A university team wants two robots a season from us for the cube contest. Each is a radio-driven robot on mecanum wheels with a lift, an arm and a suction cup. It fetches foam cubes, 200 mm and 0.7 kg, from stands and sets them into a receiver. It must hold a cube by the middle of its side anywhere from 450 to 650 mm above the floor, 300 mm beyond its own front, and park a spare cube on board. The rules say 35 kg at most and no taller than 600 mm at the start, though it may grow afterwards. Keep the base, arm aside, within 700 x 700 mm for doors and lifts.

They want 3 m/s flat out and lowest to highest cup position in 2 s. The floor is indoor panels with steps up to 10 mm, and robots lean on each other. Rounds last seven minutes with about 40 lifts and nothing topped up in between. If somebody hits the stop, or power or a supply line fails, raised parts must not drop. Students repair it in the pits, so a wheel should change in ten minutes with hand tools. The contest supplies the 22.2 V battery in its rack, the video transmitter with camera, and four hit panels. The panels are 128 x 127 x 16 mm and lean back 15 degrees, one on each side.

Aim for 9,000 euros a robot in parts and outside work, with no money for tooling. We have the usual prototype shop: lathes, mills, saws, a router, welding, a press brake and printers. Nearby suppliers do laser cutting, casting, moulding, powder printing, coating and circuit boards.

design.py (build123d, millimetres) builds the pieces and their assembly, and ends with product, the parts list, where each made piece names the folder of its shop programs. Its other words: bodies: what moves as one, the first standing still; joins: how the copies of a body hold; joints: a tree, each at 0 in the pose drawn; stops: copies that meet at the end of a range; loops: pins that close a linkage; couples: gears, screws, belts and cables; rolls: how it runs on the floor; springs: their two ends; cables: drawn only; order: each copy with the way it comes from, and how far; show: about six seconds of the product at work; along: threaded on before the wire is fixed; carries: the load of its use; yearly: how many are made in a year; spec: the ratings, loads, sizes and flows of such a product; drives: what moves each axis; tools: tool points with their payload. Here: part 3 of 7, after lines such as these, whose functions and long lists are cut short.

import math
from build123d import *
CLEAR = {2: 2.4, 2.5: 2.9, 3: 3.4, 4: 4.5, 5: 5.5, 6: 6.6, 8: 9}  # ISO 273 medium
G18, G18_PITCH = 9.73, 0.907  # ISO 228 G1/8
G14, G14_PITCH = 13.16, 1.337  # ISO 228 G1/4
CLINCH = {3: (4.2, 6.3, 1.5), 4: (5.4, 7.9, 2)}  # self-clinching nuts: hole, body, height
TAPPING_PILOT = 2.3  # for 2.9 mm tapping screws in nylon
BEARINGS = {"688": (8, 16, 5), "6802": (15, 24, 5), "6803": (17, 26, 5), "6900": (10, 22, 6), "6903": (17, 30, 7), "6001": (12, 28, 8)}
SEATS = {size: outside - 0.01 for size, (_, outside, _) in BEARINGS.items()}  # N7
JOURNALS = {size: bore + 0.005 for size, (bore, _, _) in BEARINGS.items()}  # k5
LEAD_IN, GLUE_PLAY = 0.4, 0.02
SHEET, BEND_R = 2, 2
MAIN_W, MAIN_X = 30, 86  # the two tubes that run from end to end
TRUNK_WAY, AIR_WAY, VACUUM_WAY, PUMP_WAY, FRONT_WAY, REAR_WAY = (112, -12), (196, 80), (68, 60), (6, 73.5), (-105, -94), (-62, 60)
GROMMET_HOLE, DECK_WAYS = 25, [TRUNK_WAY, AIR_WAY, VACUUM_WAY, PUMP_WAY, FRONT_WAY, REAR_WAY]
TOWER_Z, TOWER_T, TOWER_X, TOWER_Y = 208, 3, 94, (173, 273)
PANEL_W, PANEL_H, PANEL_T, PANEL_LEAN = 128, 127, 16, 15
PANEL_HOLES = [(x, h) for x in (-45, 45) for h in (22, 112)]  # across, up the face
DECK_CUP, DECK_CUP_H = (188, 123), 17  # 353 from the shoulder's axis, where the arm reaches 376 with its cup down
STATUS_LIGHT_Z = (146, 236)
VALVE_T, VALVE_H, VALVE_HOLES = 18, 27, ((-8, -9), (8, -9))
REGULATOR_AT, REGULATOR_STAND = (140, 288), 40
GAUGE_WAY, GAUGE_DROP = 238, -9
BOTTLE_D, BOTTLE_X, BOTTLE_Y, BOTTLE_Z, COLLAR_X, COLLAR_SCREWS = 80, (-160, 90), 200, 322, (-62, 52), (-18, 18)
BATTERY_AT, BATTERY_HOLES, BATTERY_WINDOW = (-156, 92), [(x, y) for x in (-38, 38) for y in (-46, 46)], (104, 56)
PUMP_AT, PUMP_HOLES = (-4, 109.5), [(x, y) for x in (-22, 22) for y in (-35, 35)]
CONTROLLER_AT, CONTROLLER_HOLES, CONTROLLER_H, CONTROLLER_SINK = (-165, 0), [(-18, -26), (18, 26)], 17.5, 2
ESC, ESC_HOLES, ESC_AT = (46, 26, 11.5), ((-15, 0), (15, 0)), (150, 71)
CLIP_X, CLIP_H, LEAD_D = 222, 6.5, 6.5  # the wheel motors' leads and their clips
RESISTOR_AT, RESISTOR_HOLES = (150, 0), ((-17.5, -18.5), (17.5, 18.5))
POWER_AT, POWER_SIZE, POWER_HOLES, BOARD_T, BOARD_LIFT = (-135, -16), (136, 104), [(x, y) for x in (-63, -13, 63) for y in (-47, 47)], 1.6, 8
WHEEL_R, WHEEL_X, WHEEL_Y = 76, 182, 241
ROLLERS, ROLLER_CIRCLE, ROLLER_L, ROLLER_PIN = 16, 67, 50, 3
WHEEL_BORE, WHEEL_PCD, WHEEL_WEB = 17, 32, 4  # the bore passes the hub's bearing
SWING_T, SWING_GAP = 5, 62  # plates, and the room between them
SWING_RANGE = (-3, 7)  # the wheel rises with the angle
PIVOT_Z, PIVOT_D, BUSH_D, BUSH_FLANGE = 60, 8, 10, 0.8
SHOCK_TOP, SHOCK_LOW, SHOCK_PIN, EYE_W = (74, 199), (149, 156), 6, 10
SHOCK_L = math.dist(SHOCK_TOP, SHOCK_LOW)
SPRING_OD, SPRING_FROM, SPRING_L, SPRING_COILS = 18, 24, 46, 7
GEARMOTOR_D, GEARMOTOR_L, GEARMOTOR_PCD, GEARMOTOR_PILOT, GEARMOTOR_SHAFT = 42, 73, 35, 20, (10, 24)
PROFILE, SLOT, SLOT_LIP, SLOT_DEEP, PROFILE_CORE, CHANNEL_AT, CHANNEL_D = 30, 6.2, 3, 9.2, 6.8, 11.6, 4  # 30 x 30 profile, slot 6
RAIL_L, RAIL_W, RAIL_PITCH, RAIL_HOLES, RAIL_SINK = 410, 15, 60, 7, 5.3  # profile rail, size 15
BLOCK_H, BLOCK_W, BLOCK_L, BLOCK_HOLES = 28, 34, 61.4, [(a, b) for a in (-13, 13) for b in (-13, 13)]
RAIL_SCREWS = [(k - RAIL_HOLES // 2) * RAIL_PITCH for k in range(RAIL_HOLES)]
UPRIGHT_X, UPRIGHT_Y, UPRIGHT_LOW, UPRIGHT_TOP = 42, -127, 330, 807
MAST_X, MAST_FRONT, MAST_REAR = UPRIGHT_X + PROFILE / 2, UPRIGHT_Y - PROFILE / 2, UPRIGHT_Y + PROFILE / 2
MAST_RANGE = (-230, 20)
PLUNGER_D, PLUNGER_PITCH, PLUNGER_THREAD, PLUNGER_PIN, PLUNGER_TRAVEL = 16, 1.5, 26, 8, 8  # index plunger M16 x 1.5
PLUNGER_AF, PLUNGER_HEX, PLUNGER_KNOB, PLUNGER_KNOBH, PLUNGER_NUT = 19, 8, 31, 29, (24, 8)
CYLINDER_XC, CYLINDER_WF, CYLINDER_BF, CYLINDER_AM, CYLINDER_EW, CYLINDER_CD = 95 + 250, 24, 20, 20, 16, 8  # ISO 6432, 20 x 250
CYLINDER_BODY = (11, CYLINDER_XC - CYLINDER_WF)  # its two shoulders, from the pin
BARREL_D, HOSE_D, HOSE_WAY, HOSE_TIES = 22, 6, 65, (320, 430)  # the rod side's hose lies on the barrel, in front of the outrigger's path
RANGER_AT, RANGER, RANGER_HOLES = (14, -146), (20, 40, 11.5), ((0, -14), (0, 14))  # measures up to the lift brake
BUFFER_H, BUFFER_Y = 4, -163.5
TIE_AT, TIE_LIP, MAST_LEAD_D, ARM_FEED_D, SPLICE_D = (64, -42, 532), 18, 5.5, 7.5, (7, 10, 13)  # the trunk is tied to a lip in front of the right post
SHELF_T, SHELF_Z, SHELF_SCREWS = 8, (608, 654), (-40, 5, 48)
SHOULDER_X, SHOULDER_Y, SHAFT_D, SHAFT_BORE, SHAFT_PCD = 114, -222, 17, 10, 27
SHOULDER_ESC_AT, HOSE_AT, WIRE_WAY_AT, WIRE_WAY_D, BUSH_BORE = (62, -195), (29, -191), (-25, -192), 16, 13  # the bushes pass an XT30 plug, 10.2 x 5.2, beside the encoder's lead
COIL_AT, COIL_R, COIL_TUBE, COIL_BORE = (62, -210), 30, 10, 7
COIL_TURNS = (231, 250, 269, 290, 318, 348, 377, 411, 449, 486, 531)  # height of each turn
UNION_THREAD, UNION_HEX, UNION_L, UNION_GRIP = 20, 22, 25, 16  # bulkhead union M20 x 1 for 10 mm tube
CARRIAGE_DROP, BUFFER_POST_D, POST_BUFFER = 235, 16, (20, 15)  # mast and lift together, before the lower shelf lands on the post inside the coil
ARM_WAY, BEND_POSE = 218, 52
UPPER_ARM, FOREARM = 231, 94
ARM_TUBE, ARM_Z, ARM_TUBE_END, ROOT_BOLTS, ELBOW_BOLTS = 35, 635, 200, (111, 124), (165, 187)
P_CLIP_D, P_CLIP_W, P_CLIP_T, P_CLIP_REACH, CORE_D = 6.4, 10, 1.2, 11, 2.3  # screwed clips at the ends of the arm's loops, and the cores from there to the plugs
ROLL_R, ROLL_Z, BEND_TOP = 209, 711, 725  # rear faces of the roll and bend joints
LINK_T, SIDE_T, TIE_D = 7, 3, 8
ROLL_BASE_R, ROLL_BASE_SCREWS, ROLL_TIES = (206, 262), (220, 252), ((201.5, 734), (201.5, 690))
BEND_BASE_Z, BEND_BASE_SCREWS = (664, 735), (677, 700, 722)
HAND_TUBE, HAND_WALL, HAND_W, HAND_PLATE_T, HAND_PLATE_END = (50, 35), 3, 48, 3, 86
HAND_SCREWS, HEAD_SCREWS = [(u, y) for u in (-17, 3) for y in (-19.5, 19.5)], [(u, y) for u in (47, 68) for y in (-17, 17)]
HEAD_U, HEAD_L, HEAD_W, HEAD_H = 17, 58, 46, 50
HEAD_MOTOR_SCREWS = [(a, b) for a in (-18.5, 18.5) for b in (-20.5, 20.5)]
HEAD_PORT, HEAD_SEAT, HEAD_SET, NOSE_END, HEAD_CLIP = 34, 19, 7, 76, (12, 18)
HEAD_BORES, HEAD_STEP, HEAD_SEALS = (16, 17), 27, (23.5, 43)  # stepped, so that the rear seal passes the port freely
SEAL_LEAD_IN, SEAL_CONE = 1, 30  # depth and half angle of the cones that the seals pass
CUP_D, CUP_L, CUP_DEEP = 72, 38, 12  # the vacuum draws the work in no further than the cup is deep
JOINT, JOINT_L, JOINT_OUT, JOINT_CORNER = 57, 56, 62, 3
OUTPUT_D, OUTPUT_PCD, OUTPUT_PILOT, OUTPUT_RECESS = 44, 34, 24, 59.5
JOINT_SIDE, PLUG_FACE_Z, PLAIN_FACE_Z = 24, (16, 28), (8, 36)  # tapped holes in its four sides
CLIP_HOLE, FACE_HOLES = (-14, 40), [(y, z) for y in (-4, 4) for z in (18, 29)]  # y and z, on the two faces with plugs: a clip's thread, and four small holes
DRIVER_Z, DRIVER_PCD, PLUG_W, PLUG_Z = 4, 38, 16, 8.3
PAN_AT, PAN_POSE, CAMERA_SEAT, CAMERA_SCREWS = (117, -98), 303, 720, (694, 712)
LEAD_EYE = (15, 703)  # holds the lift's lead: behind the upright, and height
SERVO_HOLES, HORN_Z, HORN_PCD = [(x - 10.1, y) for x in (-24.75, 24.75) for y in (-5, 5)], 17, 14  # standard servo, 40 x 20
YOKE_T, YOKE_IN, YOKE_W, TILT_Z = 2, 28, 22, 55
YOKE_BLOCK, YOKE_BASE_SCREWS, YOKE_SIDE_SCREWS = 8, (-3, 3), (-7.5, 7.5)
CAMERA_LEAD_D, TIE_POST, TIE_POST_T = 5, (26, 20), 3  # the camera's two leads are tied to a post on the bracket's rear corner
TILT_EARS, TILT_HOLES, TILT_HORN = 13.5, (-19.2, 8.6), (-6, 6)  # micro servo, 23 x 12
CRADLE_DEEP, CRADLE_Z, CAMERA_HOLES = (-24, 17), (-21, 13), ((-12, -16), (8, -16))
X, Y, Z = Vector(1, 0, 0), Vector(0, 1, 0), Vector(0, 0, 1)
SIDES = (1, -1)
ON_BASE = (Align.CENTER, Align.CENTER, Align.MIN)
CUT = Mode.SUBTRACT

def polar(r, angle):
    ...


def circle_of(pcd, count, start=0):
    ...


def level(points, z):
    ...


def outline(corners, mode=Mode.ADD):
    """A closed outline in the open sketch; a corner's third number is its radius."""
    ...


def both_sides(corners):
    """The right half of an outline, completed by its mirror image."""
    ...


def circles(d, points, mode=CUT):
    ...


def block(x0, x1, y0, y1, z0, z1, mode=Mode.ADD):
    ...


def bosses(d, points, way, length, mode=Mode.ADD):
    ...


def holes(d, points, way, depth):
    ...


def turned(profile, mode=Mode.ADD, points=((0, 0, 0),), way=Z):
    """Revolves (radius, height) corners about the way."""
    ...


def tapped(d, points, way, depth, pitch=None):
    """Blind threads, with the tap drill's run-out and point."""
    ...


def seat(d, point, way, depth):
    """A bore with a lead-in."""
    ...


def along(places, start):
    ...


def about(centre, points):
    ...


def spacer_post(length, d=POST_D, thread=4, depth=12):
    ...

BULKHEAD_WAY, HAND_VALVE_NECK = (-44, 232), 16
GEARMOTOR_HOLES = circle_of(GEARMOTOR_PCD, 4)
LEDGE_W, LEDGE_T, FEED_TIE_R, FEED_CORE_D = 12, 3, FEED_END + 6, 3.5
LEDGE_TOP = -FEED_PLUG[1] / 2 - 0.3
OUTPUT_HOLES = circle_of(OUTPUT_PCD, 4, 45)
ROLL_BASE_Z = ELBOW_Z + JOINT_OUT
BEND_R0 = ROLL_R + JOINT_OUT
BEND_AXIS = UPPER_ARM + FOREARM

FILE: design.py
HAND_TOP = BEND_TOP - JOINT_OUT
HAND_LOW = HAND_TOP - HAND_TUBE[1]
CUP_Z = HAND_LOW - HAND_PLATE_T - HEAD_H / 2
ROLL_SIDE_SCREWS = [(ROLL_R + PLUG_FACE_Z[0], ROLL_Z + JOINT_SIDE), *[(ROLL_R + z, ROLL_Z - JOINT_SIDE) for z in PLUG_FACE_Z], *[(r, ROLL_BASE_Z + LINK_T / 2) for r in ROLL_BASE_SCREWS], *ROLL_TIES]
ROLL_CLIP = (ROLL_R + CLIP_HOLE[1], ROLL_Z + CLIP_HOLE[0])
BEND_CLIP = (BEND_R0 + LINK_T / 2, BEND_BASE_SCREWS[1])
BEND_SIDE_SCREWS = [(BEND_AXIS + JOINT_SIDE, BEND_TOP - PLAIN_FACE_Z[0]), *[(BEND_AXIS - JOINT_SIDE, BEND_TOP - z) for z in PLAIN_FACE_Z], *[(BEND_R0 + LINK_T / 2, z) for z in BEND_BASE_SCREWS]]


def link_base(ends, screws):
    """A plate on a joint's output flange, with the side plates' threads in its edges."""
    with BuildPart() as base:
        block(*ends, -JOINT / 2, JOINT / 2, 0, LINK_T)
        seat(OUTPUT_PILOT, (0, 0, 0), Z, LINK_T)
        holes(CLEAR[4], level(OUTPUT_HOLES, 0), Z, LINK_T)
        for side in SIDES:
            tapped(3, [(x, side * JOINT / 2, LINK_T / 2) for x in screws], -side * Y, 7)
    return base.part


def make_roll_base():
    return link_base([r - UPPER_ARM for r in ROLL_BASE_R], [r - UPPER_ARM for r in ROLL_BASE_SCREWS])


def make_bend_base():
    return link_base([z - ROLL_Z for z in BEND_BASE_Z], [z - ROLL_Z for z in BEND_BASE_SCREWS])


def make_roll_side():
    """About the elbow's axis, from the top of its flange."""
    corners = [(264, ROLL_BASE_Z - 1, 2), (264, 703, 4), (231, 742, 4), (196, 742, 2), (196, 675, 4), (213, ROLL_BASE_Z - 1, 4)]
    with BuildPart() as side:
        with BuildSketch():
            outline([(r - UPPER_ARM, z - ROLL_BASE_Z, radius) for r, z, radius in corners])
            circles(CLEAR[3], about((-UPPER_ARM, -ROLL_BASE_Z), [*ROLL_SIDE_SCREWS, ROLL_CLIP]))
            with Locations((ROLL_R + PLUG_Z - UPPER_ARM, ROLL_Z - ROLL_BASE_Z)):
                RectangleRounded(11, PLUG_W + 4, 3, mode=CUT)
        extrude(amount=SIDE_T / 2, both=True)
    return side.part


def make_bend_side():
    """About the point where the roll and bend axes meet."""
    corners = [(BEND_R0 - 1, BEND_BASE_Z[0] - 2, 2), (297, BEND_BASE_Z[0] - 2, 4), (355, 714, 3), (355, 728, 2), (BEND_R0 - 1, 728, 2)]
    with BuildPart() as side:
        with BuildSketch():
            outline([(r - BEND_AXIS, z - ROLL_Z, radius) for r, z, radius in corners])
            circles(CLEAR[3], about((-BEND_AXIS, -ROLL_Z), BEND_SIDE_SCREWS))
        extrude(amount=SIDE_T / 2, both=True)
    return side.part


def make_roll_tie():
    return spacer_post(JOINT, TIE_D, 3, 8)


def make_hand_tube():
    """Its top lies on z = 0, about the bend axis."""
    length, height = HAND_TUBE
    with BuildPart() as tube:
        with BuildSketch(Plane.XZ), Locations((0, -height / 2)):
            Rectangle(length, height)
            Rectangle(length - 2 * HAND_WALL, height - 2 * HAND_WALL, mode=CUT)
        extrude(amount=HAND_W / 2, both=True)
        holes(OUTPUT_PILOT, [(0, 0, 0)], -Z, HAND_WALL)
        holes(CLEAR[4], level(OUTPUT_HOLES, 0), -Z, HAND_WALL)
        holes(8.5, level(OUTPUT_HOLES, -height), Z, HAND_WALL)
        holes(3, level(HAND_SCREWS, -height), Z, HAND_WALL)
    return tube.part


def make_hand_plate():
    half = HAND_W / 2
    with BuildPart() as plate:
        with BuildSketch():
            outline([(-HAND_TUBE[0] / 2, -half, 2), (HAND_PLATE_END, -half, 4), (HAND_PLATE_END, half, 4), (-HAND_TUBE[0] / 2, half, 2)])
            with Locations((HAND_PLATE_END, 0)):  # clears the cup's rim
                RectangleRounded(20, 30, 5, mode=CUT)
            circles(8.5, OUTPUT_HOLES)
            circles(CLEAR[3], HAND_SCREWS + HEAD_SCREWS)
        extrude(amount=HAND_PLATE_T)
    return plate.part


def make_union_housing():
    """z runs from the motor's face toward the cup, y points up."""
    rear, front = [bore / 2 for bore in HEAD_BORES]
    mouth, slope = HEAD_L - BEARINGS["6803"][2] - 1, math.tan(math.radians(SEAL_CONE))
    with BuildPart() as housing:
        with BuildSketch():
            RectangleRounded(HEAD_W, HEAD_H, 2)
        extrude(amount=HEAD_L)
        seat(SEATS["6802"], (0, 0, 0), Z, HEAD_SEAT)
        seat(SEATS["6803"], (0, 0, HEAD_L), -Z, BEARINGS["6803"][2])
        holes(21, [(0, 0, HEAD_SEAT), (0, 0, mouth)], Z, 1)
        turned([(0, 0), (rear, 0), (rear, HEAD_STEP - (front - rear) / slope), (front, HEAD_STEP), (front, mouth - SEAL_LEAD_IN), (front + SEAL_LEAD_IN * slope, mouth), (0, mouth)], CUT)
        for side in SIDES:
            holes(G18, [(side * HEAD_W / 2, 0, HEAD_PORT)], -side * X, 8)
        holes(8.8, [(-HEAD_W / 2, 0, HEAD_PORT)], X, HEAD_W)
        holes(6, [(0, -HEAD_H / 2, HEAD_SET)], Y, HEAD_H / 2)  # lets the key reach the set screw
        tapped(3, level(HEAD_MOTOR_SCREWS, 0), Z, 10)
        tapped(3, [(y, HEAD_H / 2, u - HEAD_U) for u, y in HEAD_SCREWS], -Y, 9)
        tapped(3, [(-HEAD_W / 2, *HEAD_CLIP)], X, 6.5)
    return housing.part


CLIP_Z = HEAD_SEAT - BEARINGS["6802"][2]


def make_cup_spindle():
    rear, front, c = JOURNALS["6802"] / 2, JOURNALS["6803"] / 2, LEAD_IN
    r, large = [bore / 2 - 0.05 for bore in HEAD_BORES]

    def groove(z, width, land):
        return [(land, z - width / 2), (land - 1.15, z - width / 2), (land - 1.15, z + width / 2), (land, z + width / 2)]

    with BuildPart() as spindle:
        turned([(0, 16.8), (3.01, 15), (3.01, 2), (rear - c, 2), (rear, 2 + c), (rear, CLIP_Z - 1.1), (7.15, CLIP_Z - 1.1), (7.15, CLIP_Z), (rear, CLIP_Z), (rear, HEAD_SEAT + 0.3), (r, HEAD_SEAT + 1.5),  # groove to DIN 471
                *groove(HEAD_SEALS[0], 2, r), (r, HEAD_STEP + 1), (large, HEAD_STEP + 2), *groove(HEAD_PORT, 4, large), *groove(HEAD_SEALS[1], 2, large), (large, HEAD_L - 5.6), (front, HEAD_L - 5), (front, HEAD_L), (9.8, HEAD_L), (9.8, HEAD_L + 1),
                (13, HEAD_L + 1), (13, NOSE_END - c), (13 - c, NOSE_END), (0, NOSE_END)])
        tapped(G14, [(0, 0, NOSE_END)], -Z, 8, G14_PITCH)
        turned([(0, 0), (2.5, 0), (2.5, NOSE_END - HEAD_PORT + 3), (0, NOSE_END - HEAD_PORT + 4.5)], CUT, [(0, 0, NOSE_END)], -Z)
        holes(3, [(-large, 0, HEAD_PORT)], X, 2 * large)
        holes(4, [(0, -rear, HEAD_SET)], Y, rear - 1)
    return spindle.part

# ================================================================ Camera
def make_camera_bracket():
    """About the pan axis, with the servo's seat on z = 0."""
    slot, face = UPRIGHT_X - PAN_AT[0], MAST_REAR - PAN_AT[1]
    root = MAST_X + 1 - PAN_AT[0]
    with BuildPart() as bracket:
        with BuildSketch(Plane.XZ):
            outline([(root, 0), (root, -34), (root + 7, -34), (-26, -22), (-12, -9), (23, -9, 3), (23, 0)])
            outline([(root + 7, -9, 1), (root + 7, -27, 1), (-30, -17, 1), (-24, -9, 1)], CUT)
        extrude(amount=-face, both=True)
        block(slot - 12, root, face, face + 6, -34, 0)
        eye, height = face + LEAD_EYE[0], LEAD_EYE[1] - CAMERA_SEAT
        block(slot - 6, slot + 6, face, eye + 4.5, height - 3, height + 3)
        holes(MAST_LEAD_D, [(slot, eye, height - 3)], Z, 6)
        block(slot - 2, slot + 2, eye, eye + 5, height - 3, height + 3, CUT)  # the lead snaps in here
        with Locations(TIE_POST):
            block(-8, TIE_POST_T / 2, -8, CAMERA_LEAD_D, -3, 0)
            block(-TIE_POST_T / 2, TIE_POST_T / 2, -CAMERA_LEAD_D, CAMERA_LEAD_D, -9, 0)
            block(-TIE_POST_T / 2 - 1.5, TIE_POST_T / 2, -CAMERA_LEAD_D, CAMERA_LEAD_D, -11, -9)
        block(-30.6, 10.4, -10.3, 10.3, -40, 0, CUT)
        holes(TAPPING_PILOT, level(SERVO_HOLES, 0), -Z, 9)
        holes(CLEAR[4], [(slot, face, z - CAMERA_SEAT) for z in CAMERA_SCREWS], Y, 6)
    return bracket.part


HORN_HOLES = circle_of(HORN_PCD, 4, 45)


YOKE_BLOCK_Y, YOKE_BLOCK_Z = YOKE_IN - YOKE_BLOCK / 2, YOKE_T + YOKE_BLOCK / 2
YOKE_BASE_HOLES = [(x, side * YOKE_BLOCK_Y) for x in YOKE_BASE_SCREWS for side in SIDES]


def make_camera_yoke():
    """The yoke's base; two blocks hold its sides."""
    with BuildPart() as yoke:
        with BuildSketch():
            RectangleRounded(YOKE_W, 2 * YOKE_IN - 0.4, 1)
            circles(CLEAR[3], HORN_HOLES + YOKE_BASE_HOLES)
        extrude(amount=YOKE_T)
    return yoke.part


def make_yoke_side():
    with BuildPart() as side:
        with BuildSketch():
            outline(both_sides([(YOKE_W / 2, 0, 1), (YOKE_W / 2, TILT_Z + 12, 8)]))
            circles(CLEAR[3], [(x, YOKE_BLOCK_Z) for x in YOKE_SIDE_SCREWS])
            circles(CLEAR[2], [(0, TILT_Z + z) for z in TILT_HORN])
            circles(4.2, [(0, TILT_Z)])
        extrude(amount=YOKE_T / 2, both=True)
    return side.part


def make_yoke_block():
    with BuildPart() as corner:
        Box(YOKE_W, YOKE_BLOCK, YOKE_BLOCK)
        holes(3, [(x, 0, -YOKE_BLOCK / 2) for x in YOKE_BASE_SCREWS], Z, YOKE_BLOCK)
        holes(3, [(x, -YOKE_BLOCK / 2, 0) for x in YOKE_SIDE_SCREWS], Y, YOKE_BLOCK)
    return corner.part


def make_camera_cradle():
    """About the tilt axis, which is y; the lens looks along x."""
    (rear, front), (low, top), half = CRADLE_DEEP, CRADLE_Z, YOKE_IN - 0.5
    with BuildPart() as cradle:
        with BuildSketch(Plane.XZ):
            outline([(rear, top), (rear, low + 8, 4), (rear + 8, low, 4), (front - 7, low, 2), (front, low + 7, 2), (front, top)])
        extrude(amount=half, both=True)
        block(rear, front - 3, TILT_EARS, half, low, top - 3, CUT)
        block(-17, 6.4, -4, TILT_EARS, -6.4, 6.4, CUT)  # the micro servo
        block(rear, -17, -4, 2, -3, 3, CUT)  # its lead
        with BuildSketch(Plane.YZ.offset(front)):
            outline(both_sides([(17, top), (10, top - 9, 3)]))
        extrude(amount=-5, mode=CUT)
        with BuildSketch(Plane.YZ.offset(front)), Locations((0, -3)):
            SlotOverall(13, 4)
        extrude(amount=-front, mode=CUT)
        holes(1.7, [(x, TILT_EARS, 0) for x in TILT_HOLES], -Y, 8)
        holes(4, [(0, -half, 0)], Y, 6)  # heat-set insert M3
        holes(CLEAR[3], level(CAMERA_HOLES, top), -Z, 6)
        holes(7, level(CAMERA_HOLES, top - 6), -Z, top - low)
    return cradle.part


# ================================================================ Standard parts
HEADS = {"Cap screw": {2: (3.8, 2), 2.5: (4.5, 2.5), 3: (5.5, 3), 4: (7, 4), 5: (8.5, 5), 8: (13, 8)}, "Button screw": {2.5: (4.7, 1.5), 3: (5.7, 1.65), 4: (7.6, 2.2), 6: (10.5, 3.3), 8: (14, 4.4)}}
KEY = {2: 1.5, 2.5: 2, 3: 2.5, 4: 3, 5: 4, 6: 5, 8: 6}


def hexagon(across_flats, z, height, mode=Mode.ADD):
    with BuildSketch(Plane.XY.offset(z)) as flats:
        RegularPolygon(across_flats / 2, 6, major_radius=False)
    extrude(flats.sketch, amount=height, mode=mode)


def shank(d, length):
    return [(0, -length), (0.38 * d, -length), (d / 2, 0.12 * d - length), (d / 2, 0)]


def cap_screw(d, length):
    head, k = HEADS["Cap screw"][d]
    with BuildPart() as screw:
        turned([*shank(d, length), (head / 2, 0), (head / 2, 0.9 * k), (0.45 * head, k), (0, k)])
        hexagon(KEY[d], k, -0.55 * k, CUT)
    return screw.part


def button_screw(d, length):
    head, k = HEADS["Button screw"][d]
    with BuildPart() as screw:
        turned([*shank(d, length), (head / 2, 0), (head / 2, 0.2 * k), (0.4 * head, 0.7 * k), (0.26 * head, k), (0, k)])
        hexagon(0.62 * d, k, -0.6 * k, CUT)
    return screw.part


def countersunk_screw(d, length):
    with BuildPart() as screw:
        turned([*shank(d, length)[:3], (d / 2, -0.62 * d), (1.12 * d, 0), (0, 0)])
        hexagon(0.62 * d, 0, -0.45 * d, CUT)
    return screw.part


def set_screw(d, length):
    with BuildPart() as screw:
        turned([*shank(d, length), (0, 0)])
        hexagon(d / 2, 0, -0.4 * length, CUT)
    return screw.part


def tapping_screw(d, length):
    with BuildPart() as screw:
        turned([(0, -length), (0.1 * d, -length), (d / 2, 0.8 * d - length), (d / 2, 0), (0.95 * d, 0), (0.95 * d, 0.48 * d), (0.62 * d, 0.83 * d), (0, 0.83 * d)])
        with Locations((0, 0, 0.83 * d)), PolarLocations(0, 2, angular_range=180):
            Box(d, 0.22 * d, 0.8 * d, mode=CUT)
    return screw.part


def shoulder_screw(d, length, thread, thread_length, head, k):
    """The shoulder's end lies on z = 0."""
    with BuildPart() as screw:
        turned([*shank(thread, thread_length), (d / 2 - 0.02, 0), (d / 2 - 0.02, length), (head / 2, length), (head / 2, length + 0.9 * k), (0.45 * head, length + k), (0, length + k)])
        hexagon(d / 2, length + k, -0.6 * k, CUT)
    return screw.part


def blind_rivet(grip):
    with BuildPart() as rivet:
        turned([(1, 1.7), (2.7, 1.4), (4.2, 0.6), (4.2, 0), (2, 0), (2, -grip), (2.9, -grip - 1.4), (2.2, -grip - 4), (0, -grip - 4), (0, 0.5), (1, 0.5)])
    return rivet.part


def nut(d, across_flats, height, collar=0):
    with BuildPart() as part:
        hexagon(across_flats, 0, height)
        if collar:
            bosses(0.94 * across_flats, [(0, 0, height)], Z, collar)
        holes(d, [(0, 0, 0)], Z, height + collar)
    return part.part


def ring(bore, outside, height, z=0):
    with BuildPart() as part:
        turned([(bore / 2, z), (outside / 2, z), (outside / 2, z + height), (bore / 2, z + height)])
    return part.part


def inner_ring(bore, outside, width):
    return ring(bore, bore + 0.32 * (outside - bore), width)


def outer_ring(bore, outside, width):
    """With its balls and shields."""
    race, shields = outside / 2 - 0.16 * (outside - bore), bore / 2 + 0.16 * (outside - bore) + 0.15
    with BuildPart() as part:
        turned([(race, 0), (outside / 2, 0), (outside / 2, width), (race, width), (race, width - 0.3), (shields, width - 0.3), (shields, 0.3), (race, 0.3)])
    return part.part


def clinch_nut(d):
    hole, body, height = CLINCH[d]
    with BuildPart() as part:
        turned([(d / 2, -0.9), (hole / 2, -0.9), (hole / 2, 0), (body / 2, 0), (body / 2, height), (d / 2, height)])
    return part.part


def make_cable_clip():
    """The cable runs along y."""
    with BuildPart() as clip:
        with BuildSketch(Plane.XZ):
            outline(both_sides([(4.8, 0), (4.8, CLIP_H + 4.8, 3)]))
            circles(LEAD_D, [(0, CLIP_H)])
            outline(both_sides([(2, CLIP_H), (2, CLIP_H + 5)]), CUT)
        extrude(amount=3, both=True)
        block(-8, 8, -8, 8, 0, 1.5)
    return clip.part


def cable_tie(width, inside):
    """Drawn shut round these corners; its head stands at the first."""
    with BuildPart() as tie:
        with BuildSketch(mode=Mode.PRIVATE) as bundle:
            outline(inside)
        with BuildSketch():
            offset(bundle.sketch, 1)
            with Locations(inside[0][:2]):
                Rectangle(5, 5)
            add(bundle.sketch, mode=CUT)
        extrude(amount=width / 2, both=True)
    return tie.part


def make_splice_tie():
    r = SPLICE_D[-1] / 2
    with BuildPart() as tie:
        with BuildSketch():
            Circle(r + 1)
            with Locations((r + 2, 0)):
                Rectangle(4.5, 4.5)
            Circle(r, mode=CUT)
        extrude(amount=1.25, both=True)
    return tie.part


def tie_round(width, big, small):
    """Round two rods that touch: the big one on the origin, the small one along x."""
    apart = (big + small) / 2
    way = math.degrees(math.acos((big - small) / 2 / apart))
    (ax, ay), (bx, by) = polar(big / 2, way), polar(small / 2, way)
    with BuildPart() as tie:
        with BuildSketch(mode=Mode.PRIVATE) as bundle:
            with BuildLine():
                ThreePointArc((ax, ay), (-big / 2, 0), (ax, -ay))
                Line((ax, -ay), (apart + bx, -by))
                ThreePointArc((apart + bx, -by), (apart + small / 2, 0), (apart + bx, by))
                Line((apart + bx, by), (ax, ay))
            make_face()
        with BuildSketch():
            offset(bundle.sketch, 1)
            with Locations((apart + small / 2 + 2, 0)):
                Rectangle(4.5, 4.5)
            add(bundle.sketch, mode=CUT)
        extrude(amount=width / 2, both=True)
    return tie.part


def make_hose_tie():
    return tie_round(3.6, BARREL_D, HOSE_D)


def make_camera_tie():
    """Round the post, on the origin, and the camera's two leads beside it."""
    post, lead = TIE_POST_T / 2, CAMERA_LEAD_D
    return cable_tie(2.5, [(-post, lead), (-post, -lead), (post + lead, -lead, 2), (post + lead, lead, 2)])


def make_feed_tie():
    """Round the pod's ledge, and the three cores on it."""
    low, half, top = LEDGE_TOP - LEDGE_T, LEDGE_W / 2, FEED_CORE_D / 2
    return cable_tie(2.5, [(low, half), (low, -half), (top, -half, 2), (top, half, 2)])


P_CLIP_H = P_CLIP_D / 2 + P_CLIP_T


def make_p_clip():
    """Drawn screwed shut: the cable runs along y above the origin, and the screw stands along z."""
    with BuildPart() as clip:
        with BuildSketch(Plane.XZ):
            circles(2 * P_CLIP_H, [(0, P_CLIP_H)], Mode.ADD)
            Rectangle(P_CLIP_REACH + 4, 2 * P_CLIP_T, align=Align.MIN)
            circles(P_CLIP_D, [(0, P_CLIP_H)])
        extrude(amount=P_CLIP_W / 2, both=True)
        fillet(clip.edges().filter_by(Axis.Z).group_by(Axis.X)[-1], 4)
        holes(CLEAR[3], [(P_CLIP_REACH, 0, 0)], Z, 2 * P_CLIP_T)
    return clip.part


def make_trunk_tie():
    half = TIE_LIP / 2
    return cable_tie(3.6, [(half, -8, 4), (half, SHEET), (-half, SHEET), (-half, -8, 4), (0, -15, 5)])


def make_arm_tie():
    """Round the tube, and the arm's lead on its far edge."""
    half, r = ARM_TUBE / 2, LEAD_D / 2
    return cable_tie(3.6, [(half, -half), (half, half), (2 * r - half, half + 2 * r + 0.4, r), (-half, half + 2 * r + 0.4, r), (-half, -half)])


def make_grommet():
    """The sheet lies from z = 0 down; the lower lip is tapered, to be pushed through."""
    r = GROMMET_HOLE / 2
    with BuildPart() as part:
        turned([(r - 3, 2, 0.6), (r + 3, 2, 1), (r + 3, 0), (r, 0), (r, -SHEET), (r + 2, -SHEET), (r + 2, -SHEET - 0.5), (r - 1, -SHEET - 2.5), (r - 3, -SHEET - 2.5, 0.6)])
    return part.part


def make_slot_nut():
    """Its sprung ball bears on the bottom of the slot, so that it stays where it is put."""
    with BuildPart() as part:
        with BuildSketch(Plane.YZ.offset(-6)):
            outline(both_sides([(2.95, 0.9), (2.95, 0), (5.3, 0), (5.3, -3.2), (3.5, -5)]))
        extrude(amount=17)
        with Locations((8.9, 0, SLOT_LIP - SLOT_DEEP + 1.5)):
            Sphere(1.5)
        holes(4, [(0, 0, -5)], Z, 6)
    return part.part


def spring_pin(d, length):
    r, bore = d / 2, 0.3 * d
    with BuildPart() as pin:
        turned([(bore, 0), (r - 0.3, 0), (r, 0.7), (r, length - 0.7), (r - 0.3, length), (bore, length)])
        block(0, d, -0.2, 0.2, 0, length, CUT)
    return pin.part


def make_park_plunger():
    with BuildPart() as body:
        Cylinder(PLUNGER_D / 2, PLUNGER_THREAD, align=(Align.CENTER, Align.CENTER, Align.MAX))
        chamfer(body.edges().group_by(Axis.Z)[0], 0.6 * PLUNGER_PITCH)
        with BuildSketch():
            RegularPolygon(PLUNGER_AF / 2, 6, major_radius=False)
        extrude(amount=PLUNGER_HEX)
        Cylinder(PLUNGER_PIN / 2 + 0.03, 4 * PLUNGER_THREAD, mode=Mode.SUBTRACT)
    return body.part


def make_park_pin():
    low, r = PLUNGER_HEX + 0.3, PLUNGER_KNOB / 2  # the knob's underside
    with BuildPart() as plunger:
        with Locations((0, 0, -PLUNGER_THREAD - PLUNGER_TRAVEL)):
            Cylinder(PLUNGER_PIN / 2, PLUNGER_THREAD + PLUNGER_TRAVEL + low + 1, align=(Align.CENTER, Align.CENTER, Align.MIN))
        chamfer(plunger.edges().group_by(Axis.Z)[0], 0.08 * PLUNGER_PIN)
        with BuildSketch(Plane.XZ):
            with BuildLine():
                neck = Spline((0.62 * r, low), (0.94 * r, low + 0.55 * PLUNGER_KNOBH), tangents=((-0.1, 1), (1, 0.9)))
                rim = ThreePointArc(neck @ 1, (r, low + 0.65 * PLUNGER_KNOBH), (0.93 * r, low + 0.76 * PLUNGER_KNOBH))
                crown = Spline(rim @ 1, (0, low + PLUNGER_KNOBH), tangents=((-0.6, 0.5), (-1, 0)))
                Polyline(crown @ 1, (0, low), neck @ 0)
            make_face()
        revolve(axis=Axis.Z)
    return plunger.part


def make_shaft_nut():
    with BuildPart() as part:
        turned([(SHAFT_D / 2, 0), (12, 0), (14, 1.2), (14, 5), (SHAFT_D / 2, 5)])
        with PolarLocations(14, 4):
            Box(4, 4, 12, mode=CUT)
    return part.part


def make_circlip():
    with BuildPart() as clip:
        with BuildSketch():
            Circle(9.2)
            Circle(7.15, mode=CUT)
            with Locations((0, 9)):
                Rectangle(1.5, 6, mode=CUT)
        extrude(amount=1)
    return clip.part


def o_ring(bore):
    with BuildPart() as seal:
        Torus(bore / 2 - 0.6, 0.75)
    return seal.part


def make_shelf_bush():
    with BuildPart() as bush:
        turned([(BUSH_BORE / 2, 1, 0.4), (9.3, 1), (9.3, 0), (WIRE_WAY_D / 2 + 0.01, 0), (WIRE_WAY_D / 2 + 0.01, -SHELF_T), (BUSH_BORE / 2, -SHELF_T)])
    return bush.part


def make_pivot_bush():
    with BuildPart() as bush:
        turned([(PIVOT_D / 2 + 0.02, -BUSH_FLANGE), (7.5, -BUSH_FLANGE), (7.5, 0), (BUSH_D / 2 + 0.02, 0), (BUSH_D / 2 + 0.02, SWING_T), (PIVOT_D / 2 + 0.02, SWING_T)])
    return bush.part


def make_board_spacer():
    with BuildPart() as spacer:
        hexagon(5.5, 0, BOARD_LIFT)
        bosses(3, [(0, 0, 0)], -Z, 4)
        holes(3, [(0, 0, BOARD_LIFT)], -Z, 5)
    return spacer.part


def make_buffer():
    with BuildPart() as buffer:
        turned([(0, 0), (5, 0), (4.2, -BUFFER_H), (0, -BUFFER_H)])
    return buffer.part


def make_post_buffer():
    d, height = POST_BUFFER
    with BuildPart() as buffer:
        turned([*shank(6, 18), (d / 2, 0), (d / 2, height, 1.5), (0, height)])
    return buffer.part


def make_encoder_magnet():
    with BuildPart() as magnet:
        Cylinder(3, 2.5, align=ON_BASE)
    return magnet.part


# ================================================================ Bought units: wheels
def roller_places(hand):
    return [Rot(0, 0, 360 * k / ROLLERS) * Pos(ROLLER_CIRCLE, 0, 0) * Rot(-45 * hand, 0, 0) for k in range(ROLLERS)]


def wheel_carrier(hand):
    """Two pressed side plates with bent tabs, the rollers' axles and the middle web."""
    end = ROLLER_L / 2 + 0.3
    with BuildPart() as axle:
        Cylinder(ROLLER_PIN / 2, 2 * end)
        with BuildSketch(Plane.XY.offset(end), Plane.XY.offset(-end - 1.6)):
            outline([(5, -5, 4.9), (5, 5, 4.9), (-15, 6.5), (-15, -6.5)])
        extrude(amount=1.6)
        for side in SIDES:
            bosses(5.5, [(0, 0, side * (end + 1.6))], side * Z, 2)
    with BuildPart() as carrier:
        turned([(WHEEL_BORE / 2, -WHEEL_WEB / 2), (43, -WHEEL_WEB / 2), (43, -21), (60, -21), (60, -19.4), (45, -19.4), (45, 19.4), (60, 19.4), (60, 21), (43, 21), (43, WHEEL_WEB / 2), (WHEEL_BORE / 2, WHEEL_WEB / 2)])
        holes(CLEAR[4], level(circle_of(WHEEL_PCD, 4, 45), -WHEEL_WEB), Z, 2 * WHEEL_WEB)
        holes(18, level(circle_of(64, 8), -WHEEL_WEB), Z, 2 * WHEEL_WEB)
        with Locations(*roller_places(hand)):
            add(axle.part)
    return carrier.part


def make_roller():
    half, bore = ROLLER_L / 2, ROLLER_PIN / 2 + 0.05
    end = WHEEL_R - math.hypot(ROLLER_CIRCLE, half * math.sqrt(0.5))
    with BuildPart() as roller:
        with BuildSketch(Plane.XZ):
            with BuildLine():
                Polyline((end, -half), (bore, -half), (bore, half), (end, half))
                ThreePointArc((end, half), (WHEEL_R - ROLLER_CIRCLE, 0), (end, -half))
            make_face()
        revolve(axis=Axis.Z)
    return roller.part


GEARBOX_L = 17


def make_gearmotor_head():
    """Its face lies on z = 0."""
    r = GEARMOTOR_D / 2
    with BuildPart() as head:
        turned([(5.1, -GEARBOX_L), (r, -GEARBOX_L), (r, -5), (r - 1, -5), (r - 1, -3), (r, -3), (r, 0), (GEARMOTOR_PILOT / 2, 0), (GEARMOTOR_PILOT / 2, 3), (5.1, 3)])
        holes(4, level(GEARMOTOR_HOLES, 0), -Z, 8)
    return head.part


def make_gearmotor_can():
    r = GEARMOTOR_D / 2
    with BuildPart() as can:
        turned([(0, -GEARBOX_L), (r, -GEARBOX_L), (r, 2 - GEARMOTOR_L), (r - 2, -GEARMOTOR_L), (0, -GEARMOTOR_L)])
        holes(8, level(circle_of(26, 6), -GEARMOTOR_L), Z, 3)
        bosses(9, [(r - 2, 0, 10 - GEARMOTOR_L)], X, 5)  # lead
    return can.part


def flatted_shaft(d, start, end, flat_from):
    with BuildPart() as shaft:
        turned([(0, start), (d / 2, start), (d / 2, end - LEAD_IN), (d / 2 - LEAD_IN, end), (0, end)])
        block(d / 2 - 0.5, d, -d, d, flat_from, end, CUT)
    return shaft.part


def make_gearmotor_shaft():
    return flatted_shaft(GEARMOTOR_SHAFT[0], 0.1 - GEARBOX_L, GEARMOTOR_SHAFT[1], 6)


def shock_travel(angle):
    """How much longer a shock is at that angle of its swing frame."""
    low = (Vector(*SHOCK_LOW) - Vector(MAIN_X, PIVOT_Z)).rotate(Axis.Z, angle) + Vector(MAIN_X, PIVOT_Z)
    return (low - Vector(*SHOCK_TOP)).length - SHOCK_L


SHOCK_RANGE = (shock_travel(SWING_RANGE[1]), shock_travel(SWING_RANGE[0]))
PISTON = (40, 43)


def shock_eye(z):
    bosses(10, [(0, -EYE_W / 2, z)], Y, EYE_W)
    holes(SHOCK_PIN + 0.04, [(0, -EYE_W / 2, z)], Y, EYE_W)


def make_shock_body():
    """From its upper eye along z."""
    top, gland = PISTON[0] + SHOCK_RANGE[0], PISTON[1] + SHOCK_RANGE[1]
    with BuildPart() as body:
        turned([(0, 4), (4, 4), (4, 11), (7, 12), (8, 13), (8, 18), (6.5, 18), (6.5, SPRING_FROM - 4), (9.5, SPRING_FROM - 4), (9.5, SPRING_FROM), (6.5, SPRING_FROM), (6.5, 52), (2.05, 52), (2.05, gland), (5, gland), (5, top), (0, top)])
        shock_eye(0)
    return body.part


def make_shock_rod():
    collar = SPRING_FROM + SPRING_L + 2
    with BuildPart() as rod:
        turned([(0, PISTON[0]), (4.95, PISTON[0]), (4.95, PISTON[1]), (2, PISTON[1]), (2, collar), (4.5, collar), (3.5, SHOCK_L - 4), (0, SHOCK_L - 4)])
        shock_eye(SHOCK_L)
    return rod.part


def make_spring_retainer():
    with BuildPart() as retainer:
        with BuildSketch(Plane.XY.offset(SPRING_FROM + SPRING_L)):
            Circle(9.5)
            Circle(2.02, mode=CUT)
            outline([(0, -1.7), (2, -1.7), (10, -2.6), (10, 2.6), (2, 1.7), (0, 1.7)], CUT)
        extrude(amount=2)
    return retainer.part


# ================================================================ Bought units: electrics and air
LIGHT_BAR = (32, 90)


def make_hit_panel():
    half = PANEL_W / 2
    with BuildPart() as panel:
        with BuildSketch():
            outline(both_sides([(half - 5, 0, 3), (half, 24), (half, PANEL_H - 28), (half - 5, PANEL_H, 3)]))
        extrude(amount=-PANEL_T)
        for x in (-half, half - 6):
            block(x, x + 6, *LIGHT_BAR, -7, 0, CUT)
        holes(CLEAR[4], level(PANEL_HOLES, 0), -Z, PANEL_T)
        holes(9, level(PANEL_HOLES, 0), -Z, 4)
        bosses(8, [(0, PANEL_H / 2, -PANEL_T)], -Z, 6)  # lead
    return panel.part


def make_light_bar():
    with BuildPart() as bar:
        with BuildSketch(Plane.XY.offset(-7)):
            RectangleRounded(6, LIGHT_BAR[1] - LIGHT_BAR[0], 2)
        extrude(amount=8)
        fillet(bar.edges().group_by(Axis.Z)[-1], 1.5)
    return bar.part


def make_speed_controller():
    with BuildPart() as case:
        with BuildSketch():
            RectangleRounded(*ESC[:2], 3)
        extrude(amount=ESC[2])
        with Locations((0, 0, ESC[2])), GridLocations(4, 1, 5, 1):
            Box(1.6, ESC[1], 3, mode=CUT)
        holes(CLEAR[3], level(ESC_HOLES, 0), Z, ESC[2])
    return case.part


def make_controller():
    with BuildPart() as case:
        with BuildSketch():
            RectangleRounded(46, 62, 4)
        extrude(amount=CONTROLLER_H)
        with Locations((-23, 0, 11), (23, 0, 11)), GridLocations(1, 13, 1, 3):  # sockets
            Box(4, 10, 5, mode=CUT)
        holes(CLEAR[3], level(CONTROLLER_HOLES, 0), Z, CONTROLLER_H)
        holes(6, level(CONTROLLER_HOLES, CONTROLLER_H), -Z, CONTROLLER_SINK)
    return case.part


def make_mast_sensor():
    with BuildPart() as case:
        with BuildSketch():
            RectangleRounded(*RANGER[:2], 2)
        extrude(amount=RANGER[2])
        holes(8, [(0, 0, RANGER[2])], -Z, 1)  # window
        holes(CLEAR[3], level(RANGER_HOLES, 0), Z, RANGER[2])
    return case.part


RESISTOR_END = 40


def make_brake_resistor():
    with BuildPart() as resistor:
        with BuildSketch(Plane.YZ):
            outline(both_sides([(23.5, 0), (23.5, 3.5), (13.5, 3.5), (13.5, 26, 5)]))
        extrude(amount=32.5, both=True)
        bosses(4, [(-RESISTOR_END, 0, 12)], X, 2 * RESISTOR_END)  # terminals
        holes(CLEAR[3], level(RESISTOR_HOLES, 0), Z, 3.5)
    return resistor.part


def make_battery_rack():
    with BuildPart() as rack:
        block(-62, 68, -40, 40, 3, 64)
        bosses(18, level(BATTERY_HOLES, 0), Z, 5)
        block(-62, 60, -37.2, 37.2, 8, 61, CUT)
        block(-48, 44, -40, 40, 20, 50, CUT)
        for y in (-10, 8):  # the latch's tongue and barb
            block(-62, -20, y, y + 2, 61, 64, CUT)
        block(-60, -57, -8, 8, 60.2, 61)
        holes(CLEAR[4], level(BATTERY_HOLES, 0), Z, 5)
    return rack.part


def make_battery():
    with BuildPart() as pack:
        block(-70, 60, -37, 37, 8, 60.8)
        fillet(pack.edges().filter_by(Axis.X), 5)
        block(-61, -57, -9, 9, 60, 60.8, CUT)
    return pack.part


PUMP_PORT = (PUMP_WAY[0] - PUMP_AT[0], PUMP_WAY[1] - PUMP_AT[1], 74)


def make_vacuum_pump():
    with BuildPart() as pump:
        block(-28, 28, -42, 42, 0, 9)
        block(-25, 25, -50, -8, 9, PUMP_PORT[2])
        bosses(42, [(0, -8, 30)], Y, 66)
        holes(G18, [PUMP_PORT], -Z, 8)
        bosses(12, [(-PUMP_PORT[0], *PUMP_PORT[1:])], Z, 14)  # silencer on the outlet
        holes(4, level(PUMP_HOLES, 0), Z, 8)
    return pump.part


BOTTLE_NECK, BOTTLE_HEAD_L = 26, 50


def make_air_bottle():
    r, length = BOTTLE_D / 2, BOTTLE_X[1] - BOTTLE_X[0]
    with BuildPart() as bottle:
        turned([(0, 0), (r, 0, r - 4), (r, length, r - 14), (13, length), (13, length + BOTTLE_NECK), (0, length + BOTTLE_NECK)])
    return bottle.part


def make_bottle_head():
    """On the bottle's neck. Its x side faces the bay's open back, where the bottle is filled in its place."""
    with BuildPart() as head:
        turned([(0, 0), (15, 0), (15, BOTTLE_HEAD_L - 8), (10, BOTTLE_HEAD_L - 4), (10, BOTTLE_HEAD_L), (0, BOTTLE_HEAD_L)])
        turned([(0, 0), (6, 0), (6, 19), (4, 19), (4, 24), (3, 25), (3, 27), (4, 28), (4, 34), (1.5, 34), (1.5, 30), (0, 30)], points=[(0, 0, 10)], way=X)  # fill nipple
        turned([(0, 0), (5, 0), (5, 17), (12, 17), (12, 28), (10.5, 28), (10.5, 27), (0, 27)], points=[(0, 0, 30)], way=X)  # contents gauge
        turned([(0, 0), (4, 0), (4, 18), (11, 18, 2), (11, 30, 2), (0, 30)], points=[(0, 0, 28)], way=-Y)  # shut-off knob
        bosses(10, [(0, 0, 10)], Y, 20)  # burst disc
        holes(G18, [(0, 0, BOTTLE_HEAD_L)], -Z, 8)
    return head.part


REGULATOR_D, BOWL_THREAD = 42, 30
REGULATOR_PORTS = (GAUGE_WAY, GAUGE_WAY - 90, GAUGE_WAY + 90)  # gauge, inlet, outlet


def make_regulator():
    r = REGULATOR_D / 2
    with BuildPart() as regulator:
        turned([(0, -19), (BOWL_THREAD / 2, -19), (BOWL_THREAD / 2, -26), (r, -26), (r, 10), (15, 10), (15, 22), (17, 22), (16, 62, 4), (0, 62)])
        block(-18, 18, 0, REGULATOR_STAND, 8, 10)
        block(-18, 18, REGULATOR_STAND - 6, REGULATOR_STAND, -6, 10)
        holes(4, [(x, REGULATOR_STAND, 0) for x in (-12, 12)], -Y, 6)
        for angle in REGULATOR_PORTS:
            holes(G18, [(*polar(r, angle), GAUGE_DROP)], polar(-1, angle), 9)
    return regulator.part


def make_regulator_ring():
    return ring(30, 40, 6, 14)


def make_filter_bowl():
    with BuildPart() as bowl:
        turned([(0, -66), (4, -66), (4, -60), (16, -60, 8), (17, -26), (BOWL_THREAD / 2, -26), (BOWL_THREAD / 2, -20), (0, -20)])
    return bowl.part


def make_gauge():
    with BuildPart() as gauge:
        turned([(0, -8), (G18 / 2, -8), (G18 / 2, 0), (7, 0), (7, 8), (19.5, 8, 2), (19.5, 34), (18, 34), (18, 32), (0, 32)])
    return gauge.part


def make_gauge_dial():
    with BuildPart() as dial:
        bosses(36, [(0, 0, 32)], Z, 1)
        with Locations((0, 0, 33)), PolarLocations(15, 11, -45, 297):
            Box(3.5, 0.6, 0.6, mode=CUT)
        block(-0.5, 0.5, -4, 13, 33, 33.8)
    return dial.part


def valve_body(length, outlets, exhausts):
    with BuildPart() as body:
        block(-length / 2, length / 2, -VALVE_H / 2, VALVE_H / 2, 0, VALVE_T)
        holes(G18, [(x, VALVE_H / 2, VALVE_T / 2) for x in outlets], -Y, 8)
        holes(G18, [(0, -VALVE_H / 2, VALVE_T / 2)], Y, 8)
        bosses(10, [(x, -VALVE_H / 2, VALVE_T / 2) for x in exhausts], -Y, 12)  # silencers
        holes(3.3, level(VALVE_HOLES, 0), Z, VALVE_T)
    return body.part


def valve_coil(length):
    x = -length / 2
    with BuildPart() as coil:
        block(x - 12, x, -11, 11, 1, VALVE_T - 1)
        block(x - 38, x - 12, -13, 13, 0.5, VALVE_T)
        block(x - 34, x - 16, 13, 22, 2, VALVE_T - 2)  # plug
    return coil.part


ELBOW_AXES, ELBOW_REACH = (14, 27, 40), 21
FITTING_L, BLEED_VALVE_L, FITTING_GRIP = 19, 30, 17


def push_in_elbow(mouths=1):
    with BuildPart() as elbow:
        bosses(G18, [(0, 0, 0)], -Z, 6)
        hexagon(13, 0, 5)
        bosses(12, [(0, 0, 5)], Z, ELBOW_AXES[mouths - 1] + 1.4)
        turned([(0, 0), (5.5, 0), (5.5, ELBOW_REACH - 3), (4.5, ELBOW_REACH - 3), (4.5, ELBOW_REACH - 1.2), (6, ELBOW_REACH - 1.2), (6, ELBOW_REACH), (3, ELBOW_REACH), (3, 16), (0, 16)], points=[(0, 0, z) for z in ELBOW_AXES[:mouths]], way=X)
        holes(4.5, [(0, 0, -6)], Z, ELBOW_AXES[mouths - 1] + 8.5)
        holes(4, [(0, 0, z) for z in ELBOW_AXES[:mouths]], X, ELBOW_REACH)
    return elbow.part


def make_port_throttle():
    """An elbow with a needle and a check valve in it: air enters the cylinder freely, and leaves it metered."""
    with BuildPart() as throttle:
        add(push_in_elbow())
        bosses(7, [(0, 0, ELBOW_AXES[0] + 6)], Z, 4)
        block(-4, 4, -0.4, 0.4, ELBOW_AXES[0] + 8.5, ELBOW_AXES[0] + 10, CUT)
    return throttle.part


def straight_fitting(length):
    with BuildPart() as fitting:
        turned([(0, -6), (G18 / 2, -6), (G18 / 2, 0), (5.9, 0), (5.9, length - 2.5), (4.5, length - 2.5), (4.5, length - 1.2), (6, length - 1.2), (6, length), (0, length)])
        hexagon(13, 0, 5)
        holes(HOSE_D, [(0, 0, length)], -Z, FITTING_GRIP)
        holes(4.5, [(0, 0, -6)], Z, length)
    return fitting.part


def make_cup_elbow():
    """Its female thread screws onto the cup's stud."""
    with BuildPart() as elbow:
        hexagon(19, 0, 13)
        bosses(13, [(0, 0, 13)], Z, 14)
        bosses(11, [(0, 0, 20)], X, ELBOW_REACH)
        holes(G14, [(0, 0, 0)], Z, 10)
        holes(6, [(ELBOW_REACH, 0, 20)], -X, 5)
    return elbow.part


def make_screw_plug():
    with BuildPart() as plug:
        turned([(0, -6), (G18 / 2, -6), (G18 / 2, 0), (7, 0), (7, 2.4), (6.4, 3), (0, 3)])
        hexagon(5, 3, -3.5, CUT)
    return plug.part


def make_vacuum_sensor():
    with BuildPart() as sensor:
        bosses(G18, [(0, 0, 0)], -Z, 6)
        hexagon(14, 0, 5)
        bosses(16, [(0, 0, 5)], Z, 24)
    return sensor.part


UNION_NUT = SHELF_T - TOWER_T


def make_hose_union():
    """Its shoulder lies on z = 0. The threaded end, above it, takes the 10 mm tube, and the other end the 6 mm one."""
    with BuildPart() as union:
        bosses(UNION_THREAD, [(0, 0, 0)], Z, SHELF_T)
        hexagon(UNION_HEX, 0, -5)
        bosses(16, [(0, 0, 0)], -Z, UNION_L)
        holes(COIL_TUBE, [(0, 0, SHELF_T)], -Z, UNION_GRIP)
        holes(6, [(0, 0, -UNION_L)], Z, UNION_GRIP)
        holes(4.5, [(0, 0, 0)], -Z, UNION_L)
    return union.part


COIL_ENDS = (TOWER_Z + SHELF_T - UNION_GRIP, SHELF_Z[0] + UNION_GRIP)


def make_coiled_hose():
    x, y = HOSE_AT[0] - COIL_AT[0], HOSE_AT[1] - COIL_AT[1]
    coil = [(*polar(COIL_R, ARM_WAY + 60 * k), low + (high - low) * k / 6) for low, high in zip(COIL_TURNS, COIL_TURNS[1:]) for k in range(6)]
    coil += [(*polar(COIL_R, ARM_WAY + 60 * k), COIL_TURNS[-1] + 3 * k) for k in range(4)]
    low, high = (x, y, TOWER_Z + SHELF_T + 1), (x, y, SHELF_Z[0] - 30)
    with BuildPart() as hose:
        with BuildLine() as path:
            Line((x, y, COIL_ENDS[0]), low)
            Spline(low, (x - 1, y - 9, COIL_TURNS[0] - 4), *coil, (-4, COIL_R, high[2] - 32), (x + 8, y + 4, high[2] - 18), high, tangents=(Z, Z), tangent_scalars=(1, 1))
            Line(high, (x, y, COIL_ENDS[1]))
        with BuildSketch(Plane.XY.offset(COIL_ENDS[0])), Locations((x, y)):
            Circle(COIL_TUBE / 2)
            Circle(COIL_BORE / 2, mode=CUT)
        sweep(path=path.wire())
    return hose.part


STOP_D = 22  # threaded body in the hole
STOP_COLLAR = 29.5  # collar diameter
STOP_COLLAR_H = 11  # collar height
STOP_HEAD = 40  # mushroom head diameter
STOP_HEAD_H = 19  # head height
STOP_RISE = 39  # head's top above the panel, without a key
STOP_TRAVEL = 5  # travel to the latch
STOP_KEY_D = 0  # lock barrel in the head, 0 for twist release
STOP_PANEL = 2  # panel thickness that it is drawn for
STOP_MAX_PANEL = 5  # thickest panel
STOP_NUT = 29  # fixing ring diameter
STOP_NUT_H = 6  # fixing ring height
STOP_DEEP = 47  # depth behind the panel's front, without solder tabs
STOP_BLOCK_W = 10  # width of one contact block
STOP_BLOCK_L = 38  # length of the contact blocks
STOP_BLOCKS = 2  # contact blocks side by side
STOP_SCREW = 5.5  # head of a terminal screw, turned from behind (0: solder tabs)
STOP_TERM_W = 0  # solder tab's width (0: screw terminals)
STOP_TERM_T = 0  # solder tab's thickness
STOP_TERM_L = 0  # solder tab's length


def make_stop_body():
    with BuildPart() as body:
        Cylinder(STOP_COLLAR / 2, STOP_COLLAR_H, align=(Align.CENTER, Align.CENTER, Align.MIN))
        fillet(body.edges().group_by(Axis.Z)[-1], 1.2)
        Cylinder(STOP_D / 2, STOP_MAX_PANEL + STOP_NUT_H + 2, rotation=(180, 0, 0), align=(Align.CENTER, Align.CENTER, Align.MIN))
        with Locations((0, 0, STOP_COLLAR_H)):
            Cylinder(0.41 * STOP_D + 0.15, 2 * STOP_TRAVEL + 2, mode=Mode.SUBTRACT)  # the head's stem slides here
    return body.part

def make_stop_head():
    with BuildPart() as head:
        with Locations((0, 0, STOP_RISE - STOP_HEAD_H / 2)):
            Cylinder(STOP_HEAD / 2, STOP_HEAD_H)
        fillet(head.edges().group_by(Axis.Z)[-1], 0.5 * STOP_HEAD_H)
        fillet(head.edges().group_by(Axis.Z)[0], 1.5)
        with Locations((0, 0, STOP_COLLAR_H - 0.8)):
            Cylinder(0.41 * STOP_D, STOP_RISE - STOP_COLLAR_H - 2, align=(Align.CENTER, Align.CENTER, Align.MIN))
        if STOP_KEY_D:
            with Locations((0, 0, STOP_RISE - 1)):
                Cylinder(STOP_KEY_D / 2, 5, align=(Align.CENTER, Align.CENTER, Align.MIN))
            with Locations((0, 0, STOP_RISE + 4)):
                Box(2, 0.55 * STOP_KEY_D, 6, mode=Mode.SUBTRACT)  # keyway
        else:
            with BuildSketch(Plane.XY.offset(STOP_RISE)):  # arrows that show the way to turn
                for a in (0, 120, 240):
                    SlotArc(CenterArc((0, 0), 0.19 * STOP_HEAD, a, 60), 0.035 * STOP_HEAD)
                    with Locations(Location((0.19 * STOP_HEAD * math.cos(math.radians(a)), 0.19 * STOP_HEAD * math.sin(math.radians(a)), 0), (0, 0, a + 30))):
                        RegularPolygon(0.07 * STOP_HEAD, 3)
            extrude(amount=-0.7, mode=Mode.SUBTRACT)
    return head.part


def make_stop_nut():
    with BuildPart() as nut:
        with Locations((0, 0, -STOP_PANEL - STOP_NUT_H / 2)):
            Cylinder(STOP_NUT / 2, STOP_NUT_H)
            with PolarLocations(STOP_NUT / 2, 12):
                Cylinder(0.05 * STOP_NUT, STOP_NUT_H, mode=Mode.SUBTRACT)
            Cylinder(STOP_D / 2, STOP_NUT_H, mode=Mode.SUBTRACT)
    return nut.part


def make_stop_contacts():
    top = -STOP_MAX_PANEL - STOP_NUT_H - 2
    with BuildPart() as contacts:
        with Locations((0, 0, top - 3)):
            Box(STOP_COLLAR, STOP_COLLAR, 6)  # coupling on the body's end
        fillet(contacts.edges().filter_by(Axis.Z), 2)
        with Locations((0, 0, (top - 6 - STOP_DEEP) / 2)):
            with GridLocations(STOP_BLOCK_W, 0, STOP_BLOCKS, 1):
                Box(STOP_BLOCK_W - 0.3, STOP_BLOCK_L, STOP_DEEP + top - 6)
        if STOP_SCREW:
            with GridLocations(STOP_BLOCK_W, STOP_BLOCK_L, STOP_BLOCKS, 2):
                with Locations((0, 0, 8 - STOP_DEEP)):
                    Box(4.5, 12, 4.5, mode=Mode.SUBTRACT)  # the wire goes in at the block's end
            with GridLocations(STOP_BLOCK_W, STOP_BLOCK_L - 10, STOP_BLOCKS, 2):
                with Locations((0, 0, -STOP_DEEP)):
                    Cylinder(STOP_SCREW / 2 + 0.5, 6, mode=Mode.SUBTRACT)
                with Locations((0, 0, 2.2 - STOP_DEEP)):
                    Cylinder(STOP_SCREW / 2, 2.4)  # terminal screw, sunk
                with Locations((0, 0, 1 - STOP_DEEP)):
                    Box(STOP_SCREW, 1, 1.6, mode=Mode.SUBTRACT)
        else:
            with Locations((0, 0, -STOP_DEEP - STOP_TERM_L / 2)):
                with GridLocations(STOP_BLOCK_W, STOP_BLOCK_L - 1.6 * STOP_TERM_W, STOP_BLOCKS, 2):
                    Box(STOP_TERM_W, STOP_TERM_T, STOP_TERM_L)
    return contacts.part


STOP_TERMINALS = [(x * STOP_BLOCK_W / 2, y * (STOP_BLOCK_L / 2 - 6), 8 - STOP_DEEP) for x in SIDES for y in SIDES]


HAND_VALVE_PORTS, HAND_VALVE_SEAT = [(11, y, -18) for y in (-8, 8)], 5


def make_hand_valve():
    """Its shoulder lies on z = 0, behind the panel. Turned off, it lets the air out of all that follows it."""
    with BuildPart() as valve:
        block(-11, 11, -17, 17, -36, 0)
        bosses(HAND_VALVE_NECK, [(0, 0, 0)], Z, 9)
        bosses(6, [(0, 0, 9)], Z, 13)
        bosses(12, HAND_VALVE_PORTS, X, 2 * HAND_VALVE_SEAT)
        holes(6, [(x + HAND_VALVE_SEAT, y, z) for x, y, z in HAND_VALVE_PORTS], X, HAND_VALVE_SEAT)
    return valve.part


def make_valve_handle():
    with BuildPart() as handle:
        with BuildSketch(Plane.XY.offset(14)):
            RectangleRounded(12, 30, 3)
        extrude(amount=12)
        fillet(handle.edges().group_by(Axis.Z)[-1], 2)
        holes(6, [(0, 0, 14)], Z, 8)
    return handle.part


def make_status_light():
    with BuildPart() as light:
        Box(STATUS_LIGHT_Z[1] - STATUS_LIGHT_Z[0], 16, 4, align=ON_BASE)
    return light.part


def make_deck_cup():
    with BuildPart() as cup:
        turned([(2.5, -11), (G14 / 2, -11), (G14 / 2, 0), (29, 0), (35, 9, 6), (42, DECK_CUP_H - 1), (41, DECK_CUP_H), (32, 10, 6), (26, 6), (2.5, 6)])
    return cup.part


def make_arm_cup():
    r, floor = CUP_D / 2, CUP_L - CUP_DEEP
    with BuildPart() as cup:
        turned([(2.5, -7), (G14 / 2, -7), (G14 / 2, 0), (24, 0), (29, 2, 2), (29, 19, 2), (r - 2, 23, 4), (r, CUP_L, 0.6), (r - 2.4, CUP_L, 0.6), (r - 6, floor, 4), (2.5, floor)])
        holes(5, level(circle_of(28, 3, 30), floor), -Z, 2)
    return cup.part


# ================================================================ Bought units: mast and shoulder
def rail_section(play):
    w, waist, h = RAIL_W / 2 + play, 5.5 + play, RAIL_W
    with BuildSketch(Plane.YZ) as section:
        outline(both_sides([(w, 0), (w, 0.45 * h), (waist, 0.58 * h), (waist, 0.68 * h), (w, 0.8 * h), (w, h + play)]))
    return section.sketch


def make_rail():
    with BuildPart() as rail:
        extrude(rail_section(0), amount=RAIL_L / 2, both=True)
        holes(CLEAR[4], level(along(RAIL_SCREWS, 0), 0), Z, RAIL_W)
        holes(7.5, level(along(RAIL_SCREWS, 0), RAIL_W), -Z, RAIL_SINK)
    return rail.part


BLOCK_STEEL = 39.4


def make_rail_block():
    with BuildPart() as carriage:
        block(-BLOCK_STEEL / 2, BLOCK_STEEL / 2, -BLOCK_W / 2, BLOCK_W / 2, 4.3, BLOCK_H)
        extrude(rail_section(0.15), amount=BLOCK_L, both=True, mode=CUT)
        holes(4, level(BLOCK_HOLES, BLOCK_H), -Z, 5)
    return carriage.part


def make_block_caps():
    with BuildPart() as caps:
        for x in (-BLOCK_L / 2, BLOCK_STEEL / 2):
            block(x, x + (BLOCK_L - BLOCK_STEEL) / 2, 0.5 - BLOCK_W / 2, BLOCK_W / 2 - 0.5, 4.3, BLOCK_H - 1.2)
        extrude(rail_section(0.15), amount=BLOCK_L, both=True, mode=CUT)
    return caps.part


CYLINDER_CAP, CYLINDER_END_D, ROD_D = 16, 27, 8
ROD_TOP = CYLINDER_XC - MAST_RANGE[0] + CYLINDER_AM
PISTON_Z = CYLINDER_BODY[0] + CYLINDER_CAP + 4 - MAST_RANGE[0]
